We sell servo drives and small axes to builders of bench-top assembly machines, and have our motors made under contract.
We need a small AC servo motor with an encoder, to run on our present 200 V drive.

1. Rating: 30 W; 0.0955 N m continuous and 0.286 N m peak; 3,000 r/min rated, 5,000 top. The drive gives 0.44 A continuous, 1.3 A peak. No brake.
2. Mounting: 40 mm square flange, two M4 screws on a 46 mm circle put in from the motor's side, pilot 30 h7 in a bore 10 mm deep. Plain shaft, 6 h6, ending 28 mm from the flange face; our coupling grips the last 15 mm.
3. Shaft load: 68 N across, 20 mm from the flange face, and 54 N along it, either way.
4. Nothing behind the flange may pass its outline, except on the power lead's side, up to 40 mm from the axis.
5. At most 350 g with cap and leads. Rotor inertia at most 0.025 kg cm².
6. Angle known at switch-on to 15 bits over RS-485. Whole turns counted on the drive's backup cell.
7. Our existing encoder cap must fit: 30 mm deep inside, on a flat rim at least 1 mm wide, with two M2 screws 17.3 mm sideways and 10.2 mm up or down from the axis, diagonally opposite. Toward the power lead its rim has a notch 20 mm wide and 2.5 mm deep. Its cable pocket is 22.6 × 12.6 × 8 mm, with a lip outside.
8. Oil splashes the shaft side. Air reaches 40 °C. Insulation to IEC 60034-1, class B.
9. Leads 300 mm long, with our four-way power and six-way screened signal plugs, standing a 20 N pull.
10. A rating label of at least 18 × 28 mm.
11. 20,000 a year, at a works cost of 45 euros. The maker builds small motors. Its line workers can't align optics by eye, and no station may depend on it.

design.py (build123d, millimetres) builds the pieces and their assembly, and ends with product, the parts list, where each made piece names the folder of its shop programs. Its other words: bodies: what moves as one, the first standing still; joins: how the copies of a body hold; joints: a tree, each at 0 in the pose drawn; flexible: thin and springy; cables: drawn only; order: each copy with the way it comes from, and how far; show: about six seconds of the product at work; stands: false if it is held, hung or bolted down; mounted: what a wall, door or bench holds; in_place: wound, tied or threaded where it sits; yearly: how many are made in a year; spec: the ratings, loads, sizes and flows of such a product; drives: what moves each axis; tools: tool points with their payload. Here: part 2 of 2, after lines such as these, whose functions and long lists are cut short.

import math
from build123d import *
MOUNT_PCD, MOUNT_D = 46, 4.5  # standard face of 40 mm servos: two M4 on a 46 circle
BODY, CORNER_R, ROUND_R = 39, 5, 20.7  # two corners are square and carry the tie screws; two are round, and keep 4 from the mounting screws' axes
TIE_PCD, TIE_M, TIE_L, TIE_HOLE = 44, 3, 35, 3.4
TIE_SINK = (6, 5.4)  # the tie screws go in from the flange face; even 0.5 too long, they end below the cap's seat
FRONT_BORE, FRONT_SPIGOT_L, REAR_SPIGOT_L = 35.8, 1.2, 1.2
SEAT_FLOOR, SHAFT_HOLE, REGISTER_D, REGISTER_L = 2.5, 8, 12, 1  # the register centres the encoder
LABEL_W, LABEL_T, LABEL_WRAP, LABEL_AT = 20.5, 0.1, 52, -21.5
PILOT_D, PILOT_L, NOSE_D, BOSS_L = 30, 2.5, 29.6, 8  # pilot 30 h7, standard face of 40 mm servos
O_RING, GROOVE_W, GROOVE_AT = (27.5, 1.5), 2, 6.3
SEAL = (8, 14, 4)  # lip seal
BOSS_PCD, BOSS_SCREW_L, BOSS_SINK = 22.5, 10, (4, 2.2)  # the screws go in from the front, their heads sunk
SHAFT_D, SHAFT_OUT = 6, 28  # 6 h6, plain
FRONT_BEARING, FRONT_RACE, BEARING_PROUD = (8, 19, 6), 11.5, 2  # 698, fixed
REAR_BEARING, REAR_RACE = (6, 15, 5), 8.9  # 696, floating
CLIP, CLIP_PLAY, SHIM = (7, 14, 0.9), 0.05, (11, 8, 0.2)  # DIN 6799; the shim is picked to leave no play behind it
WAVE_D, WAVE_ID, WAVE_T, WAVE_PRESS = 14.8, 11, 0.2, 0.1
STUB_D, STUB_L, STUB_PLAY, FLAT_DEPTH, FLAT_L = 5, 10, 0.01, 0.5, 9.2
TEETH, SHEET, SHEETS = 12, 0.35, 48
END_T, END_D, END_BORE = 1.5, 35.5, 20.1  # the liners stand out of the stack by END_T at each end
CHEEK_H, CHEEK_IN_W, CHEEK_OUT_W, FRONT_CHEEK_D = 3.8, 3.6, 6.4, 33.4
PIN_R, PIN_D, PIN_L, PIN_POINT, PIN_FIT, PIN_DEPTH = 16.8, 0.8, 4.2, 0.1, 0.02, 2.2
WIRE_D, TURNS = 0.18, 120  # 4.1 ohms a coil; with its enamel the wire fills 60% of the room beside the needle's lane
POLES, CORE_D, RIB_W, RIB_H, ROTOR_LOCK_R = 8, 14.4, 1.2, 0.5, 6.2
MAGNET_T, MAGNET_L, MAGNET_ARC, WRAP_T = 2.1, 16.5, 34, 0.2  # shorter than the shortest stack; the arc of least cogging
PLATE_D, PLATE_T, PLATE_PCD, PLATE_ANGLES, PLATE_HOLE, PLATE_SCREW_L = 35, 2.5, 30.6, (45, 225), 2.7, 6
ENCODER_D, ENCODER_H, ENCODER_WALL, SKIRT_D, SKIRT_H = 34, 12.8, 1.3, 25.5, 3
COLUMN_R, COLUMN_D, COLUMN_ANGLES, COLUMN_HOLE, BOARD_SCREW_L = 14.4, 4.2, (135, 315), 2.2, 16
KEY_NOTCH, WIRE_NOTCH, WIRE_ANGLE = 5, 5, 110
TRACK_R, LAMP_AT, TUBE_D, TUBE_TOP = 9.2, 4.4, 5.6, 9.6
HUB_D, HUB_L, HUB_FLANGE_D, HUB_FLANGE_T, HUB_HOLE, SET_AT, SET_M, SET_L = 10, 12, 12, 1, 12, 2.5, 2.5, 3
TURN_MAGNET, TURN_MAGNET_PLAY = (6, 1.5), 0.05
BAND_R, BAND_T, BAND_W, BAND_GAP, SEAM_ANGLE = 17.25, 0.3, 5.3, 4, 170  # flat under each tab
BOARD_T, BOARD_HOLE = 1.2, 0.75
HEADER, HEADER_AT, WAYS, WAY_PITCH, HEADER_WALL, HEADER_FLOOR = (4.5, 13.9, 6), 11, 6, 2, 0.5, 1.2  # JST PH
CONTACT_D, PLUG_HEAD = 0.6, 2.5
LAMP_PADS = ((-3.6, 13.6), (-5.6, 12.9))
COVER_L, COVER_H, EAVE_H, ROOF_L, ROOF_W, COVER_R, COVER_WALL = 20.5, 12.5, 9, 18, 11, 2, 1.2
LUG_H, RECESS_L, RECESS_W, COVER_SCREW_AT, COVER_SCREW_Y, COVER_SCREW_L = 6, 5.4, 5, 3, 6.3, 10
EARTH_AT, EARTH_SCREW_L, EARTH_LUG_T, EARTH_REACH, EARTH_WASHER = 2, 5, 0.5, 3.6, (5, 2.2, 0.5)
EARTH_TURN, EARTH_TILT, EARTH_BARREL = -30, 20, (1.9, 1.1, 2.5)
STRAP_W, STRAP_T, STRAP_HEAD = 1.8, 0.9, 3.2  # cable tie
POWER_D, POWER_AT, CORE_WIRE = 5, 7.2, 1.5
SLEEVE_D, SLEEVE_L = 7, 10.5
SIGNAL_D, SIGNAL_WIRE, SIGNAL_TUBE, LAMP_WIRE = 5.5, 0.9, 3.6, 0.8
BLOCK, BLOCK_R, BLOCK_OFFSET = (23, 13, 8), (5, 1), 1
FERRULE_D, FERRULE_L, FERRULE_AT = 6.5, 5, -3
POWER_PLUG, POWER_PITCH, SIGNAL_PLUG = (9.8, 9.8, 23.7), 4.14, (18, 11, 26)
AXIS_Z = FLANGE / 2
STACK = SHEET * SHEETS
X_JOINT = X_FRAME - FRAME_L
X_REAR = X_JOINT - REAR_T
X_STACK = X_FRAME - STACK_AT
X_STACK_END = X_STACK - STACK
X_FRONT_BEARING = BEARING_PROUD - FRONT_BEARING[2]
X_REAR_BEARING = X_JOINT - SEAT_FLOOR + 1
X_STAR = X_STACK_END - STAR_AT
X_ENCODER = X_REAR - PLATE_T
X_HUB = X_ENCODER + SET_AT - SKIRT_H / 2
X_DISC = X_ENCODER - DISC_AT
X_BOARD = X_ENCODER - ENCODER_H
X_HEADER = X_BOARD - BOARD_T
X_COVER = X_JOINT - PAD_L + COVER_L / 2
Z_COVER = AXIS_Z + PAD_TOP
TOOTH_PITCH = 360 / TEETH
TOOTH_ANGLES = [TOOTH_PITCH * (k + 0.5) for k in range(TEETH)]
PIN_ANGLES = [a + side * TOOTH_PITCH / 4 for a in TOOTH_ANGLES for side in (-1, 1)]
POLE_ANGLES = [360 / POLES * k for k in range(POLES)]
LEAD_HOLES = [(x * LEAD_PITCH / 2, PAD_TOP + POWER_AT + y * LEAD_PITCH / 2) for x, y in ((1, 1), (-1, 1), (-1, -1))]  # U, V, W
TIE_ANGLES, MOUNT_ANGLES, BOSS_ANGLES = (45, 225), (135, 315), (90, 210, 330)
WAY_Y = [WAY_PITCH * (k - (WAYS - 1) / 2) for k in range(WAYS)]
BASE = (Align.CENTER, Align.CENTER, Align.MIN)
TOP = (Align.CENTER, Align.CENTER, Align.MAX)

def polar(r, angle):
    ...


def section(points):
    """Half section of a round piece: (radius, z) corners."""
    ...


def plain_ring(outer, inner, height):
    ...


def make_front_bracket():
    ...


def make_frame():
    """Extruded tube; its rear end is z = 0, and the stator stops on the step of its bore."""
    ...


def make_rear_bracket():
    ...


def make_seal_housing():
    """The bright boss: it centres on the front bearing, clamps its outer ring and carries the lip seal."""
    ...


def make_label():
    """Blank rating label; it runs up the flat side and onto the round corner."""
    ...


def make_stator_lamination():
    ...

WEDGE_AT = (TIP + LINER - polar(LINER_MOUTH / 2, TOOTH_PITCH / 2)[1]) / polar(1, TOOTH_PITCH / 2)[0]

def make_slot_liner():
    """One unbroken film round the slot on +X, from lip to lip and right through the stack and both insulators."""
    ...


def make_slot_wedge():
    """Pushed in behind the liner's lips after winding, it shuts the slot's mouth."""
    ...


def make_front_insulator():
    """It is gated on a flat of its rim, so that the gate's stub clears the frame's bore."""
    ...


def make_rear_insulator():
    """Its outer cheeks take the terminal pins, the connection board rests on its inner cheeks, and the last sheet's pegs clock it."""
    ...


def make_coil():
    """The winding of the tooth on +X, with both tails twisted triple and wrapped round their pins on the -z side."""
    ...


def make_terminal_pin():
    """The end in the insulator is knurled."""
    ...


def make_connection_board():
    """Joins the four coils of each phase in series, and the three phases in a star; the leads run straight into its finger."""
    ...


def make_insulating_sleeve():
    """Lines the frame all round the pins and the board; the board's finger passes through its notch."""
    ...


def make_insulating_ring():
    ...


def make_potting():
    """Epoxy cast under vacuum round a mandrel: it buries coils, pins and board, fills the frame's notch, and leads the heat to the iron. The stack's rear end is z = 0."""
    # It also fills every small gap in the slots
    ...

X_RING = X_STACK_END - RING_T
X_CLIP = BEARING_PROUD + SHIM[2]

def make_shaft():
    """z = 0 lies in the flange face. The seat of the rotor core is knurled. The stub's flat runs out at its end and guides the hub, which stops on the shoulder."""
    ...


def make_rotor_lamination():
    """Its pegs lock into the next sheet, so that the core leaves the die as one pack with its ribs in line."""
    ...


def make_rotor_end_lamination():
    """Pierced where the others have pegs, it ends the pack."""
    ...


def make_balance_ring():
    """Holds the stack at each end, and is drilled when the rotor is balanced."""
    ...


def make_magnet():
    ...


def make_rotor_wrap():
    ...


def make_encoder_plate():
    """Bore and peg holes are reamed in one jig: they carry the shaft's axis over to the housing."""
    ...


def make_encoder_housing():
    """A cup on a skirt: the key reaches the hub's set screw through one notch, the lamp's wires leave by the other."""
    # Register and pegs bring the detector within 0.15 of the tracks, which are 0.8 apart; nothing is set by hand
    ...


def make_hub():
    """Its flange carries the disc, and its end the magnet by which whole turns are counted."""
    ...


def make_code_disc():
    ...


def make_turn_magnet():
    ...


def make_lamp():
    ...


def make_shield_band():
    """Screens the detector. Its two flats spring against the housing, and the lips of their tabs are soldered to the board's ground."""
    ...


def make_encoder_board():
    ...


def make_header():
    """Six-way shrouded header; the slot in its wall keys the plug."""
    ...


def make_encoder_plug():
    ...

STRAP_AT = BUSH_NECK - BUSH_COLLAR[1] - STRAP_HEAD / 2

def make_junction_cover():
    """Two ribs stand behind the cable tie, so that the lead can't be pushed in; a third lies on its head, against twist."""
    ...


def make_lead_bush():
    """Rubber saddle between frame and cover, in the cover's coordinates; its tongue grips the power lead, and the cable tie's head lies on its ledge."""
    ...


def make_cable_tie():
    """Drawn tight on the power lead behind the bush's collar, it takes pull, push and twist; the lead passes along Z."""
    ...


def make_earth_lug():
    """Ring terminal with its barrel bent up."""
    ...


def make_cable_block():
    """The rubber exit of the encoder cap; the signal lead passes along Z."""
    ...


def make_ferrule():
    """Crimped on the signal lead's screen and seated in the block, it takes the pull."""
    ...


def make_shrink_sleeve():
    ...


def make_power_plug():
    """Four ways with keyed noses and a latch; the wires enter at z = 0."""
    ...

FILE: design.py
def make_signal_plug():
    """Six ways in a keyed shell; the lead enters at z = 0."""
    w, h, length = SIGNAL_PLUG
    with BuildPart() as plug:
        with BuildSketch():
            RectangleRounded(w, h, 2)
        extrude(amount=length)
        chamfer(plug.edges().group_by(Axis.Z)[0], 1.5)
        Hole(SIGNAL_D / 2, 4)
        with BuildSketch(Plane.XY.offset(length)) as shell:
            Rectangle(11, 5.4)
            chamfer(shell.vertices().group_by(Axis.X)[0], 1.6)
            offset(amount=-0.5, kind=Kind.INTERSECTION, mode=Mode.SUBTRACT)
        extrude(amount=8)
    return plug.part


# ================================================================ standard parts
def make_cap_screw(d, length):
    """ISO 4762"""
    head, key = {2: (3.8, 1.5), 2.5: (4.5, 2), 3: (5.5, 2.5)}[d]
    with BuildPart() as screw:
        Cylinder(d / 2, length, align=TOP)
        Cylinder(head / 2, d, align=BASE)
        chamfer(screw.edges().group_by(Axis.Z)[0] + screw.edges().group_by(Axis.Z)[-1], d / 10)
        with BuildSketch(Plane.XY.offset(d)):
            RegularPolygon(key / 2, 6, major_radius=False)
        extrude(amount=-0.55 * d, mode=Mode.SUBTRACT)
    return screw.part


def make_pan_screw(length):
    """ISO 7045, M2"""
    with BuildPart() as screw:
        Cylinder(1, length, align=TOP)
        chamfer(screw.edges().group_by(Axis.Z)[0], 0.24)
        Cylinder(2, 1.6, align=BASE)
        fillet(screw.edges().group_by(Axis.Z)[-1], 0.8)
        with BuildSketch(Plane.XY.offset(1.6)):
            Rectangle(2, 0.5)
            Rectangle(0.5, 2)
        extrude(amount=-0.9, mode=Mode.SUBTRACT)
    return screw.part


def make_set_screw():
    """ISO 4026"""
    with BuildPart() as screw:
        Cylinder(SET_M / 2, SET_L, align=TOP)
        chamfer(screw.edges().group_by(Axis.Z)[0], 0.3)
        with BuildSketch():
            RegularPolygon(1.3 / 2, 6, major_radius=False)
        extrude(amount=-1.2, mode=Mode.SUBTRACT)
    return screw.part


def make_inner_ring(bearing, race):
    return plain_ring(race, bearing[0], bearing[2])


def make_outer_ring(bearing, race):
    """With the balls and shields."""
    with BuildPart() as ring:
        add(plain_ring(bearing[1], race + 0.4, bearing[2]))
        chamfer(ring.edges().filter_by(GeomType.CIRCLE).group_by(SortBy.RADIUS)[-1], 0.3)
    return ring.part


def make_clip():
    """DIN 6799, open toward +Y."""
    groove, outside, t = CLIP
    with BuildPart() as clip:
        with BuildSketch():
            Circle(outside / 2)
            Circle(groove / 2, mode=Mode.SUBTRACT)
            Rectangle(0.84 * groove, outside, align=(Align.CENTER, Align.MIN), mode=Mode.SUBTRACT)
        extrude(amount=t)
    return clip.part


def make_wave_washer():
    """Three waves, as fitted between the bearing and the floor of its seat."""
    # It is squeezed by 0.5, and drawn only a little into both
    height = X_REAR_BEARING - (X_JOINT - SEAT_FLOOR) + 2 * WAVE_PRESS - WAVE_T
    rims = [Edge.make_spline([(*polar(d / 2, a), height * math.sin(math.radians(1.5 * a)) ** 2 - WAVE_PRESS) for a in range(0, 360, 10)], periodic=True) for d in (WAVE_ID, WAVE_D)]
    with BuildPart() as washer:
        add(Solid.extrude(Face.make_surface_from_curves(*rims), (0, 0, WAVE_T)))
    return washer.part


def make_oil_seal():
    """Its back is z = 0 and its open side faces the machine's oil; the lip is drawn a little into the shaft."""
    lip, outer, width = SEAL[0] / 2 - 0.1, SEAL[1] / 2 + 0.05, SEAL[2]
    with BuildPart() as seal:
        revolve(section([(outer - 0.3, 0), (outer, 0.4), (outer, width), (outer - 1, width), (outer - 1, 1), (lip + 1.4, 1), (lip + 1.4, 3), (lip + 0.5, 3),
                         (lip, 2.4), (lip, 2.1), (lip + 0.6, 1), (lip + 0.6, 0)]), Axis.Z)
    return seal.part


def make_o_ring():
    with BuildPart() as ring:
        Torus(sum(O_RING) / 2, O_RING[1] / 2)
    return ring.part


# ================================================================ places
def ahead(x, angle=0):
    """On the shaft's axis at x, the piece's z toward the shaft end."""
    return Location(Plane((x, 0, AXIS_Z), x_dir=(0, 1, 0), z_dir=(1, 0, 0))) * Rot(0, 0, angle)


def astern(x, angle=0):
    """On the shaft's axis at x, the piece's z toward the encoder."""
    return Location(Plane((x, 0, AXIS_Z), x_dir=(0, -1, 0), z_dir=(-1, 0, 0))) * Rot(0, 0, angle)


def spot(place, x=0, y=0, z=0):
    return [round(v, 2) for v in (place * Pos(x, y, z)).position]


def heading(place, x=0, y=0, z=1):
    return [round(v, 3) for v in (place * Pos(x, y, z)).position - place.position]


AT_COVER = Pos(X_COVER, 0, Z_COVER)
AT_EARTH = Pos(X_JOINT - EARTH_AT, 0, Z_COVER) * Rot(0, 0, EARTH_TURN)
AT_BARREL = AT_EARTH * Pos(EARTH_REACH, 0, EARTH_LUG_T) * Rot(0, EARTH_TILT, 0)
AT_LAMP = astern(X_ENCODER - LAMP_AT) * Pos(0, TRACK_R, 0) * Rot(0, 0, WIRE_ANGLE - 90)
AT_HEADER = astern(X_HEADER) * Pos(HEADER_AT, 0, 0)
AT_BLOCK = Pos(-75, -1, 39.3) * Rot(-34, 0, 0) * Rot(0, 17, 0)
AT_SLEEVE = Pos(13.5, 1.5, 55.8) * Rot(0, 85, 0)
AT_POWER_PLUG = Pos(103, -8, POWER_PLUG[1] / 2) * Rot(90, 0, 0) * Rot(0, 180, 0) * Rot(0, 140, 0)
AT_SIGNAL_PLUG = Pos(124, 28.6, SIGNAL_PLUG[1] / 2) * Rot(90, 0, 0)

if __name__ == "__main__":
    stator_lamination, rotor_lamination = make_stator_lamination(), make_rotor_lamination()
    liner, wedge = make_slot_liner(), make_slot_wedge()
    coil, pin, magnet, balance_ring = make_coil(), make_terminal_pin(), make_magnet(), make_balance_ring()
    tie_screw, boss_screw, plate_screw = make_cap_screw(TIE_M, TIE_L), make_cap_screw(2, BOSS_SCREW_L), make_cap_screw(2.5, PLATE_SCREW_L)
    board_screw, cover_screw = make_pan_screw(BOARD_SCREW_L), make_pan_screw(COVER_SCREW_L)
    assembly = Compound(children=[
        ahead(0) * make_front_bracket(),  # Front bracket-1
        ahead(X_JOINT) * make_frame(),  # Frame-1
        ahead(X_JOINT) * make_rear_bracket(),  # Rear bracket-1
        *[ahead(-TIE_SINK[1], a) * Pos(TIE_PCD / 2, 0, 0) * tie_screw for a in TIE_ANGLES],  # Tie screw
        Location(Plane((LABEL_AT, -BODY / 2 - LABEL_T, AXIS_Z + BODY / 2 - ROUND_R), x_dir=(0, 0, 1), z_dir=(0, 1, 0))) * make_label(),  # Label-1
        ahead(0) * make_seal_housing(),  # Seal housing-1
        *[ahead(BOSS_L - BOSS_SINK[1], a) * Pos(BOSS_PCD / 2, 0, 0) * boss_screw for a in BOSS_ANGLES],  # Boss screw
        ahead(BOSS_L - SEAL[2]) * make_oil_seal(),  # Oil seal-1
        ahead(GROOVE_AT) * make_o_ring(),  # Pilot ring-1
        ahead(X_FRONT_BEARING) * make_outer_ring(FRONT_BEARING, FRONT_RACE),  # Front bearing outer ring-1
        ahead(X_FRONT_BEARING) * make_inner_ring(FRONT_BEARING, FRONT_RACE),  # Front bearing inner ring-1
        ahead(X_REAR_BEARING) * make_outer_ring(REAR_BEARING, REAR_RACE),  # Rear bearing outer ring-1
        ahead(X_REAR_BEARING) * make_inner_ring(REAR_BEARING, REAR_RACE),  # Rear bearing inner ring-1
        ahead(X_JOINT - SEAT_FLOOR) * make_wave_washer(),  # Wave washer-1
        *[astern(X_STACK - SHEET * k) * stator_lamination for k in range(SHEETS)],  # Stator lamination
        *[astern(X_STACK + END_T, TOOTH_PITCH * k) * liner for k in range(TEETH)],  # Slot liner
        *[astern(X_STACK - STACK / 2, TOOTH_PITCH * k) * Pos(WEDGE_AT, 0, 0) * Rot(0, 90, 0) * wedge for k in range(TEETH)],  # Slot wedge
        ahead(X_STACK) * make_front_insulator(),  # Front insulator-1
        astern(X_STACK_END) * make_rear_insulator(),  # Rear insulator-1
        *[astern(X_STACK_END - CHEEK_H + PIN_DEPTH, a) * Pos(PIN_R, 0, 0) * pin for a in PIN_ANGLES],  # Terminal pin
        *[ahead(X_STACK - STACK / 2, 180 - a) * coil for a in TOOTH_ANGLES],  # Coil
        astern(X_STAR) * make_connection_board(),  # Connection board-1
        astern(X_STACK_END, 270) * make_insulating_sleeve(),  # Insulating sleeve-1
        astern(X_STACK_END) * make_potting(),  # Potting-1
        ahead(X_JOINT + REAR_SPIGOT_L) * make_insulating_ring(),  # Insulating ring-1
        ahead(0) * make_shaft(),  # Shaft-1
        *[ahead(X_STACK_END + SHEET * k) * rotor_lamination for k in range(SHEETS - 1)],  # Rotor lamination
        ahead(X_STACK - SHEET) * make_rotor_end_lamination(),  # Rotor end lamination-1
        *[ahead(x) * balance_ring for x in (X_RING, X_STACK)],  # Balance ring
        *[ahead(X_STACK_END, a) * magnet for a in POLE_ANGLES],  # Magnet
        ahead(X_STACK_END) * make_rotor_wrap(),  # Rotor wrap-1
        ahead(BEARING_PROUD) * plain_ring(*SHIM),  # Bearing shim-1
        ahead(X_CLIP) * make_clip(),  # Bearing clip-1
        astern(X_REAR) * make_encoder_plate(),  # Encoder plate-1
        *[astern(X_ENCODER, a) * Pos(PLATE_PCD / 2, 0, 0) * plate_screw for a in PLATE_ANGLES],  # Plate screw
        astern(X_ENCODER) * make_encoder_housing(),  # Encoder housing-1
        AT_LAMP * make_lamp(),  # Lamp-1
        astern(X_HUB) * make_hub(),  # Hub-1
        astern(X_HUB - HUB_L + TURN_MAGNET[1]) * make_turn_magnet(),  # Turn magnet-1
        astern(X_HUB - SET_AT) * Pos(STUB_D / 2 - FLAT_DEPTH + SET_L, 0, 0) * Rot(0, 90, 0) * make_set_screw(),  # Set screw-1
        astern(X_DISC) * make_code_disc(),  # Code disc-1
        astern(X_BOARD) * make_encoder_board(),  # Encoder board-1
        *[astern(X_HEADER, a) * Pos(COLUMN_R, 0, 0) * board_screw for a in COLUMN_ANGLES],  # Board screw
        astern(X_ENCODER - SKIRT_H, SEAM_ANGLE) * make_shield_band(),  # Shield band-1
        AT_HEADER * make_header(),  # Header-1
        AT_HEADER * make_encoder_plug(),  # Encoder plug-1
        AT_COVER * make_lead_bush(),  # Lead bush-1
        AT_COVER * Pos(STRAP_AT, 0, POWER_AT) * Rot(0, 90, 0) * Rot(0, 0, 90) * make_cable_tie(),  # Cable tie-1
        AT_COVER * make_junction_cover(),  # Junction cover-1
        *[AT_COVER * Pos(COVER_SCREW_AT - COVER_L / 2, side * COVER_SCREW_Y, LUG_H) * cover_screw for side in (-1, 1)],  # Cover screw
        AT_EARTH * make_earth_lug(),  # Earth lug-1
        AT_EARTH * Pos(0, 0, EARTH_LUG_T) * plain_ring(*EARTH_WASHER),  # Earth washer-1
        AT_EARTH * Pos(0, 0, EARTH_LUG_T + EARTH_WASHER[2]) * make_pan_screw(EARTH_SCREW_L),  # Earth screw-1
        AT_SLEEVE * make_shrink_sleeve(),  # Shrink sleeve-1
        AT_POWER_PLUG * make_power_plug(),  # Power plug-1
        AT_BLOCK * make_cable_block(),  # Cable block-1
        AT_BLOCK * Pos(0, 0, FERRULE_AT) * make_ferrule(),  # Ferrule-1
        AT_SIGNAL_PLUG * make_signal_plug(),  # Signal plug-1
    ])


# ================================================================ cables
def lead(d, finish, *points):
    return {"d": d, "finish": finish, "through": [["stator", list(p), list(way)] for p, way in points]}


Z_POWER = Z_COVER + POWER_AT
POWER_RUN = [((X_COVER + STRAP_AT, 0, Z_POWER), (1, 0, 0)), ((X_COVER + COVER_L / 2 + 1, 0, Z_POWER), (1, 0, 0)), ((-11, 1, 50.6), (1, 0.05, 0.13)), ((0, 1.5, 52), (1, 0, 0.2)),
             (spot(AT_SLEEVE, z=-1), heading(AT_SLEEVE)), (spot(AT_SLEEVE, z=SLEEVE_L + 1), heading(AT_SLEEVE)), ((38, 1.5, 55.8), (1, 0, -0.17))]
TUBE_RUN = [((-70.6, -10, 26.6), (-0.65, 0.15, 0.75)), ((-76, -7.5, 33.3), (-0.25, 0.6, 0.75))]


def power_core(number, finish, start, side, high, loose):
    """The ways count row by row from the latch."""
    beside = [([p[0], p[1] + 0.85 * side, p[2] + 0.85 * high], way) for p, way in POWER_RUN]
    row, column = divmod(number - 1, 2)
    way_in = (POWER_PITCH * (column - 0.5), POWER_PITCH * (0.5 - row))
    return lead(CORE_WIRE, finish, *start, *beside, *loose, (spot(AT_POWER_PLUG, *way_in, -2), heading(AT_POWER_PLUG)), (spot(AT_POWER_PLUG, *way_in, 4), heading(AT_POWER_PLUG)))


def from_board(phase):
    """Soldered into its hole of the finger, a core leaves along the lead's axis."""
    return [(spot(astern(X_STAR), *LEAD_HOLES[phase]), (1, 0, 0))]


def signal_core(k, finish):
    """From its way of the plug, through the shrink tube, into the jacket."""
    x, y = polar(SIGNAL_WIRE, 60 * k)
    in_tube = [((p[0] + 0.8 * x, p[1] + y, p[2] + 0.5 * x), way) for p, way in TUBE_RUN]
    return lead(SIGNAL_WIRE, finish, (spot(AT_HEADER, 0, WAY_Y[k], HEADER[2] + PLUG_HEAD - 1.2), (-1, 0, 0)), *in_tube, (spot(AT_BLOCK, x, y, FERRULE_AT - 0.4), heading(AT_BLOCK)))


def lamp_core(k, finish):
    """From the lamp's leg, out of the skirt and over the band, to its pad on the board."""
    side, place = 1 - 2 * k, astern(X_ENCODER, WIRE_ANGLE)
    clear = BAND_R + BAND_T + LAMP_WIRE
    return lead(LAMP_WIRE, finish, (spot(AT_LAMP, 1.27 * side, 0.3, SKIRT_H / 2 - LAMP_AT), heading(place, 1, 0.5 + 0.2 * side, 0)), (spot(place, SKIRT_D / 2, -0.5 * side, SKIRT_H / 2), heading(place, 1, 0, 0)),
                (spot(place, ENCODER_D / 2, -0.5 * side, SKIRT_H / 2), heading(place, 1, 0, 0)), (spot(place, clear + 0.6, -0.5 * side, SKIRT_H + 1), heading(place)), (spot(place, clear + 0.6, -0.7 * side, ENCODER_H + BOARD_T), heading(place)),
                (spot(place, (clear + 0.6 + math.hypot(*LAMP_PADS[k])) / 2, -side, ENCODER_H + BOARD_T + 3 * LAMP_WIRE), heading(place, -1, 0, 0)),
                (spot(astern(X_HEADER), *LAMP_PADS[k], 0.2), heading(place, 0, 0, -1)))


def copies(name, count):
    return [f"{name}-{k + 1}" for k in range(count)]


def put(what, way, travel, **more):
    return {"put": [what] if isinstance(what, str) else what, "from": way, "travel": travel, **more}


FRONT, REAR, ABOVE = [1, 0, 0], [-1, 0, 0], [0, 0, 1]
STATOR_SHEETS, ROTOR_SHEETS = copies("Stator lamination", SHEETS), [*copies("Rotor lamination", SHEETS - 1), "Rotor end lamination-1"]
LINERS, WEDGES = copies("Slot liner", TEETH), copies("Slot wedge", TEETH)
COILS, PINS, MAGNETS = copies("Coil", TEETH), copies("Terminal pin", 2 * TEETH), copies("Magnet", POLES)

product = {
    "name": "AC servo motor, 30 W, 40 mm flange, with encoder",
    "yearly": 20000,
    "pieces": {
        "Front bracket": {"folder": "front_bracket", "material": "aluminium A380", "finish": "black paint"},
        "Frame": {"folder": "frame", "material": "aluminium 6063-T6", "finish": "black paint"},
        "Rear bracket": {"folder": "rear_bracket", "material": "aluminium A380", "finish": "black paint"},
        "Seal housing": {"folder": "seal_housing", "material": "aluminium 6061-T6", "finish": "aluminium"},
        "Label": {"folder": "label", "material": "PET", "finish": "#dfe3ea plastic"},
        "Stator lamination": {"folder": "stator_lamination", "material": "electrical steel M270-35A", "finish": "steel"},
        "Slot liner": {"folder": "slot_liner", "material": "PET", "finish": "white plastic", "flexible": True},
        "Slot wedge": {"folder": "slot_wedge", "material": "PET", "finish": "white plastic", "flexible": True},
        "Front insulator": {"folder": "front_insulator", "material": "PPS-GF40", "finish": "#b9a888 plastic"},
        "Rear insulator": {"folder": "rear_insulator", "material": "PPS-GF40", "finish": "#b9a888 plastic"},
        "Terminal pin": {"folder": "terminal_pin", "material": "brass C260", "finish": "tin"},
        "Connection board": {"folder": "connection_board", "material": "FR4", "finish": "green plastic"},
        "Insulating sleeve": {"folder": "insulating_sleeve", "material": "PET", "finish": "white plastic", "flexible": True},
        "Insulating ring": {"folder": "insulating_ring", "material": "PET", "finish": "white plastic"},
        "Shaft": {"folder": "shaft", "material": "steel C45", "finish": "blackened steel"},
        "Rotor lamination": {"folder": "rotor_lamination", "material": "electrical steel M270-35A", "finish": "steel"},
        "Rotor end lamination": {"folder": "rotor_end_lamination", "material": "electrical steel M270-35A", "finish": "steel"},
        "Balance ring": {"folder": "balance_ring", "material": "brass C360", "finish": "brass"},
        "Encoder plate": {"folder": "encoder_plate", "material": "steel DC01", "finish": "blackened steel"},
        "Encoder housing": {"folder": "encoder_housing", "material": "PPS-GF40", "finish": "black plastic"},
        "Hub": {"folder": "hub", "material": "brass C360", "finish": "brass"},
        "Shield band": {"folder": "shield_band", "material": "steel DC01", "finish": "tin", "flexible": True},
        "Encoder board": {"folder": "encoder_board", "material": "FR4", "finish": "green plastic"},
        "Junction cover": {"folder": "junction_cover", "material": "PBT-GF30 V0", "finish": "black plastic"},
        "Lead bush": {"folder": "lead_bush", "material": "rubber NBR", "finish": "black rubber"},
        "Cable block": {"folder": "cable_block", "material": "rubber NBR", "finish": "black rubber"},
        "Ferrule": {"folder": "ferrule", "material": "brass C260", "finish": "brass"},
        "Coil": {"bought": f"enamelled copper wire {WIRE_D} mm, grade 2, class F, {TURNS} turns", "material": "copper", "finish": "copper", "grams": 1.4},
        "Potting": {"bought": "filled epoxy potting resin, class F, 1 W/(m K)", "material": "epoxy resin", "finish": "black plastic", "grams": 7},
        "Magnet": {"bought": "arc magnet NdFeB N45SH, nickel-plated", "material": "NdFeB", "finish": "nickel", "grams": 1.3},
        "Rotor wrap": {"bought": f"glass-fibre banding tape {STACK:g} x {WRAP_T}", "material": "fabric", "finish": "#a8742c plastic", "grams": 0.4},
        "Front bearing outer ring": {"bought": "BEARING 698"},
        "Front bearing inner ring": {"bought": "BEARING 698"},
        "Rear bearing outer ring": {"bought": "BEARING 696"},
        "Rear bearing inner ring": {"bought": "BEARING 696"},
        "Bearing clip": {"bought": "DIN6799 7"},
        "Bearing shim": {"bought": "shim ring 8 x 11 x 0.2, picked from 0.1 to 0.4 in steps of 0.05", "material": "spring steel", "finish": "steel", "grams": 0.07},
        "Wave washer": {"bought": "bearing preload wave spring 11 x 14.8 x 0.2, free height 1.5, 23 N at 1.0", "material": "spring steel", "finish": "blackened steel", "grams": 0.1, "flexible": True},
        "Oil seal": {"bought": "rotary shaft lip seal 8 x 14 x 4 NBR", "material": "rubber NBR", "finish": "black rubber", "grams": 0.7},
        "Pilot ring": {"bought": "ORING 27.5x1.5", "finish": "#e3cba4 rubber"},
        "Tie screw": {"bought": f"ISO4762 M{TIE_M}x{TIE_L}", "finish": "zinc steel"},
        "Boss screw": {"bought": f"ISO4762 M2x{BOSS_SCREW_L}"},
        "Plate screw": {"bought": f"ISO4762 M2.5x{PLATE_SCREW_L}", "finish": "zinc steel"},
        "Board screw": {"bought": f"ISO7045 M2x{BOARD_SCREW_L}"},
        "Cover screw": {"bought": f"ISO7045 M2x{COVER_SCREW_L}", "finish": "blackened steel"},
        "Earth screw": {"bought": f"ISO7045 M2x{EARTH_SCREW_L}"},
        "Earth washer": {"bought": "DIN137 M2"},
        "Set screw": {"bought": f"ISO4026 M{SET_M}x{SET_L}"},
        "Lamp": {"bought": "LED 3"},  # an infrared point source behind a collimating lens
        "Code disc": {"bought": "absolute code disc, chrome on glass, 24 x 8 x 0.7, nonius tracks of 256, 255 and 240 lines", "material": "glass", "finish": "clear", "grams": 0.7},
        "Turn magnet": {"bought": "MAGNET 6x1.5"},  # magnetised across its diameter
        "Header": {"bought": "JST B6B-PH-K header, 6 ways, 2 A", "material": "PA6", "finish": "#efe9dc plastic", "grams": 0.3},
        "Encoder plug": {"bought": "crimp plug, 6 ways, 2 mm pitch, 2 A", "material": "PA6", "finish": "#e0802c plastic", "grams": 0.4},
        "Earth lug": {"bought": "ring terminal M2, angled, 0.5 mm2", "material": "copper", "finish": "tin", "grams": 0.1},
        "Cable tie": {"bought": "cable tie 1.8 x 71, 36 N, tail cut off", "material": "PA6", "finish": "white plastic", "grams": 0.05},
        "Shrink sleeve": {"bought": "heat-shrink sleeve 9/3, glue-lined", "material": "TPE", "finish": "#2c2f33 rubber", "grams": 0.3},
        "Power plug": {"bought": "AMP 172167-1 plug, 4 ways, 600 V 7 A", "material": "PA6", "finish": "white plastic", "grams": 2.5},
        "Signal plug": {"bought": "Molex 55102-0600 plug, 6 ways, screened", "material": "PBT-GF30", "finish": "black plastic", "grams": 8},
    },
    "bodies": {
        "stator": ["Front bracket-1"],
        "rotor": ["Shaft-1", *ROTOR_SHEETS, *MAGNETS, "Rotor wrap-1", *copies("Balance ring", 2), "Front bearing inner ring-1", "Rear bearing inner ring-1", "Bearing shim-1", "Bearing clip-1",
                  "Hub-1", "Set screw-1", "Turn magnet-1", "Code disc-1"],
    },
    "joins": [
        *[[a, b, "weld"] for a, b in zip(STATOR_SHEETS, STATOR_SHEETS[1:])],
        *[[sheet, "Frame-1", "press"] for sheet in STATOR_SHEETS],  # shrunk in hot, over retaining adhesive
        *[[sheet, "Shaft-1", "press"] for sheet in ROTOR_SHEETS + copies("Balance ring", 2)],
        *[[name, "Balance ring-1", "glue"] for name in MAGNETS],  # set against this ring and bonded along the edges of all the rotor's sheets
        *[["Rotor wrap-1", name, "glue"] for name in MAGNETS],
        *[[name, "Rear insulator-1", "press"] for name in PINS],
        *[[name, "Connection board-1", "solder"] for name in PINS],
        *[[COILS[k // 2], name, "solder"] for k, name in enumerate(PINS)],
        *[[name, end, "tie"] for name in COILS for end in ("Front insulator-1", "Rear insulator-1")],  # wound over both
        *[["Potting-1", name, "glue"] for name in (*COILS, *LINERS, *WEDGES, "Connection board-1", "Frame-1")],
        ["Front bearing inner ring-1", "Shaft-1", "press"], ["Rear bearing inner ring-1", "Shaft-1", "press"],
        ["Oil seal-1", "Seal housing-1", "press"], ["Label-1", "Frame-1", "glue"],
        ["Insulating sleeve-1", "Frame-1", "glue"], ["Insulating ring-1", "Rear bracket-1", "glue"],
        ["Lamp-1", "Encoder housing-1", "glue"], ["Turn magnet-1", "Hub-1", "glue"], ["Code disc-1", "Hub-1", "glue"],
        ["Header-1", "Encoder board-1", "solder"], ["Shield band-1", "Encoder board-1", "solder"],
        ["Encoder plug-1", "Header-1", "press"],  # plugged in by hand and held by its contacts and friction lock
        # The junction cover's hard seat, the casing's spigots and the heads of the boss and tie screws are bedded in sealant
        ["Ferrule-1", "Cable block-1", "press"],
        ["Set screw-1", "Hub-1", "glue"],  # removable thread locker, as on every screw but the earth screw
    ],
    "joints": [{"name": "shaft", "type": "hinge", "on": "stator", "moves": "rotor", "at": [0, 0, AXIS_Z], "axis": [1, 0, 0]}],
    # All twelve coils and eight magnets drive: 0.235 N m/A when warm, so 0.103 N m at 0.44 A and 0.30 at 1.3 A before friction; one of each is named
    # At rated torque the copper loses 9.6 W cold and 12.6 W warm; on its mounting plate, in air of 40 C, the winding settles near 100 C, and 3 s of peak add 45 K
    "drives": [{"joint": "shaft", "by": ["Coil-1", "Magnet-1"], "rated": 0.0955, "peak": 0.286, "speed": 30000, "brake": False}],
    "tools": [{"on": "Shaft-1", "at": [SHAFT_OUT - 8, 0, AXIS_Z], "payload_kg": 6.9}],
    # Motor rail: three phases from a 200 V servo drive, 0.44 A rated, 1.3 A peak; red, white and blue run from the power plug to the
    #   connection board's finger, and so to its twelve coils. Green-yellow earths the casing at the lug. There is no brake.
    #   The plug's ways are 1 U, 2 V, 3 W and 4 earth. Fuse, overload trip and stop button belong to the drive, which is a unit of its own.
    # Encoder rail: 5 V, 0.15 A from the drive, and 3.6 V from its backup cell; the signal lead brings both to the encoder board and
    #   takes the position back on one RS-485 pair. The board feeds the lamp with 13 mA through the thin red and black wires,
    #   and reads the angle within the turn to 16 bits from the disc's three tracks, at once when it is switched on. On the cell the lamp
    #   is dark, and two latches over the hub's magnet count whole turns on about 10 uA. The final test stores the tracks' phases and
    #   the angle of the rotor's magnets.
    # Both leads are 300 long, and the signal lead is screened; the power lead is drawn shorter
    "cables": [
        lead(POWER_D, "black plastic", ((X_COVER + STRAP_AT - STRAP_HEAD / 2, 0, Z_POWER), (1, 0, 0)), *POWER_RUN),
        power_core(1, "red plastic", from_board(0), -1, 1, [((48, 1, 54), (1, 0.1, 0)), ((64.5, 4, 57), (1, 0.1, -0.1)), ((77, 5, 49), (1, 0.1, -0.9)), ((90, 6, 20), (0.3, -0.3, -1))]),
        power_core(2, "white plastic", from_board(1), 1, 1, [((48, 2.5, 55.4), (1, 0.1, 0)), ((64.5, 5, 59), (1, 0.1, -0.1)), ((77, 6, 52), (1, 0.1, -0.8)), ((94, 8, 24), (0.3, -0.3, -1))]),
        power_core(3, "#1c4fa0 plastic", from_board(2), 1, -1, [((48.5, 0, 51.4), (1, -0.2, -0.25)), ((60, -2, 49), (1, -0.2, -0.5)), ((68, -4, 40.5), (1, 0, -1.1)), ((79, -3, 30), (1, 0.3, -1.1)), ((92, 12, 14), (1, 0, -1))]),
        power_core(4, "#6fb43c plastic", [(spot(AT_BARREL, z=EARTH_BARREL[2]), heading(AT_BARREL))], -1, -1, [((46, -2, 51), (1, -0.3, -0.5)), ((55, -2, 48.5), (1, 0.2, -0.3)), ((70, 2, 38.8), (1, 0, -0.8)), ((80, 1, 31.5), (1, 0.1, -0.9)), ((100, 12, 14), (1, -0.5, -1))]),
        lead(SIGNAL_D, "#33373d plastic", (spot(AT_BLOCK, z=FERRULE_AT - 0.5), heading(AT_BLOCK)), (spot(AT_BLOCK, z=BLOCK[2] + 0.5), heading(AT_BLOCK)), ((-53, 26, 62), (0.7, 0.6, 0.35)),
             ((-7.5, 62, 84), (0.85, 0.55, 0.3)), ((58, 94, 94), (1, 0.15, -0.15)), ((120, 84, 44), (0.3, -0.4, -1)), (spot(AT_SIGNAL_PLUG, z=-3), heading(AT_SIGNAL_PLUG)), (spot(AT_SIGNAL_PLUG, z=4), heading(AT_SIGNAL_PLUG))),
        lead(SIGNAL_TUBE, "#33373d rubber", *TUBE_RUN),
        *[signal_core(k, f"{colour} plastic") for k, colour in enumerate(("white", "red", "#e0802c", "#3c8fd8", "#bcd8f0", "black"))],
        lamp_core(0, "red plastic"), lamp_core(1, "black plastic"),
    ],
    "order": [
        # Both cores leave the die as interlocked packs; the rotor's is pressed on in one stroke
        {"group": "core", "steps": [{"put": ROTOR_SHEETS[-1:]}, *[put(sheet, REAR, 2) for sheet in ROTOR_SHEETS[-2::-1]]]},
        {"group": "rotor", "steps": [
            {"put": ["Shaft-1"]}, put("Balance ring-1", FRONT, 62), put("@core", FRONT, 60), put("Balance ring-2", FRONT, 45),
            *[put(name, heading(ahead(0, a), 1, 0, 0), 10) for name, a in zip(MAGNETS, POLE_ANGLES)],
            {"put": ["Rotor wrap-1"], "in_place": "wound"}, put(["Rear bearing inner ring-1", "Rear bearing outer ring-1"], REAR, 25)]},
        {"group": "winding", "steps": [
            {"put": STATOR_SHEETS[-1:]}, *[put(sheet, FRONT, 2) for sheet in STATOR_SHEETS[-2::-1]],
            put(LINERS, REAR, 22), put("Front insulator-1", FRONT, 5), put("Rear insulator-1", REAR, 5), put(PINS, REAR, 6),
            {"put": COILS, "in_place": "wound"}, put(WEDGES, FRONT, 25), put("Insulating sleeve-1", REAR, 8), put("Connection board-1", REAR, 5)]},
        {"group": "stator", "steps": [{"put": ["Frame-1"]}, put("@winding", REAR, 35), {"put": ["Potting-1"], "in_place": "poured"}]},
        {"group": "boss", "steps": [{"put": ["Seal housing-1"]}, put("Oil seal-1", FRONT, 6), put("Pilot ring-1", FRONT, 5)]},
        {"group": "rear", "steps": [{"put": ["Rear bracket-1"]}, put("Insulating ring-1", FRONT, 5), put("Wave washer-1", FRONT, 8)]},
        {"group": "optics", "steps": [{"put": ["Encoder housing-1"]}, put("Lamp-1", FRONT, 12)]},
        {"group": "hub", "steps": [{"put": ["Hub-1"]}, put("Turn magnet-1", REAR, 4), put("Set screw-1", [0, -1, 0], 6)]},
        {"group": "board", "steps": [{"put": ["Encoder board-1"]}, put("Header-1", REAR, 5)]},
        {"put": ["Front bracket-1"]},
        put(["Front bearing outer ring-1", "Front bearing inner ring-1"], FRONT, 8),
        put("@rotor", REAR, 45),  # a sleeve of the press backs the inner ring from the front, so that no force goes through the balls
        put("Bearing shim-1", FRONT, 28), put("Bearing clip-1", [0, 0, -1], 15),
        put("@boss", FRONT, 32),
        put(copies("Boss screw", 3), FRONT, 14),
        put("@stator", REAR, 48),
        put("@rear", REAR, 25),
        put(copies("Tie screw", 2), FRONT, 42),
        # The power lead comes with bush, tie and lug on it; its three phase cores are soldered into the finger in the open
        put("Lead bush-1", ABOVE, 10), {"put": ["Cable tie-1"], "in_place": "tied"}, {"put": ["Earth lug-1"], "path": [[0, 0, 1], [-4, 0, 0], [0, 0, 12]]},
        put("Earth washer-1", ABOVE, 10), put("Earth screw-1", ABOVE, 10),
        put("Junction cover-1", ABOVE, 15), put(copies("Cover screw", 2), ABOVE, 18),
        put("Encoder plate-1", REAR, 15), put(copies("Plate screw", 2), REAR, 10),
        put("@optics", REAR, 15),
        put("@hub", REAR, 16),  # with its screw half a turn loose, down to the shoulder; a key through the skirt's notch tightens it
        put("Code disc-1", REAR, 5),  # nudged under a camera, while the shaft turns, until its tracks run true within 0.005; then ultraviolet light sets the glue
        put("@board", REAR, 5), put(copies("Board screw", 2), REAR, 18), put("Shield band-1", REAR, 22),
        put("Encoder plug-1", REAR, 8),
        put("Cable block-1", REAR, 10), put("Ferrule-1", heading(AT_BLOCK, z=-1), 4), put("Signal plug-1", ABOVE, 10),
        put("Shrink sleeve-1", FRONT, 10), put("Power plug-1", ABOVE, 10),
        put("Label-1", [0, -1, 0.4], 10),
    ],
    "show": [{"move": {"shaft": 90}, "seconds": 0.8}, {"move": {"shaft": -180}, "seconds": 1.2}, {"move": {"shaft": 1440}, "seconds": 3, "steady": True}, {"move": {"shaft": 1080}, "seconds": 1}],
    "spec": {
        "grams": 300,
        "volts": 200, "watts": 30,
        "mates": [["Front bracket-1", f"PCD {MOUNT_PCD}"]],
        "loads": [{"on": "Shaft-1", "newtons": 68, "way": [0, 0, -1], "at": [SHAFT_OUT - 8, 0, AXIS_Z]}, {"on": "Shaft-1", "newtons": 54, "way": [-1, 0, 0], "at": [SHAFT_OUT, 0, AXIS_Z]},
                  {"joint": "shaft", "newton_metres": 0.286}],
    },
    "stands": False, "mounted": ["Front bracket-1"],
}
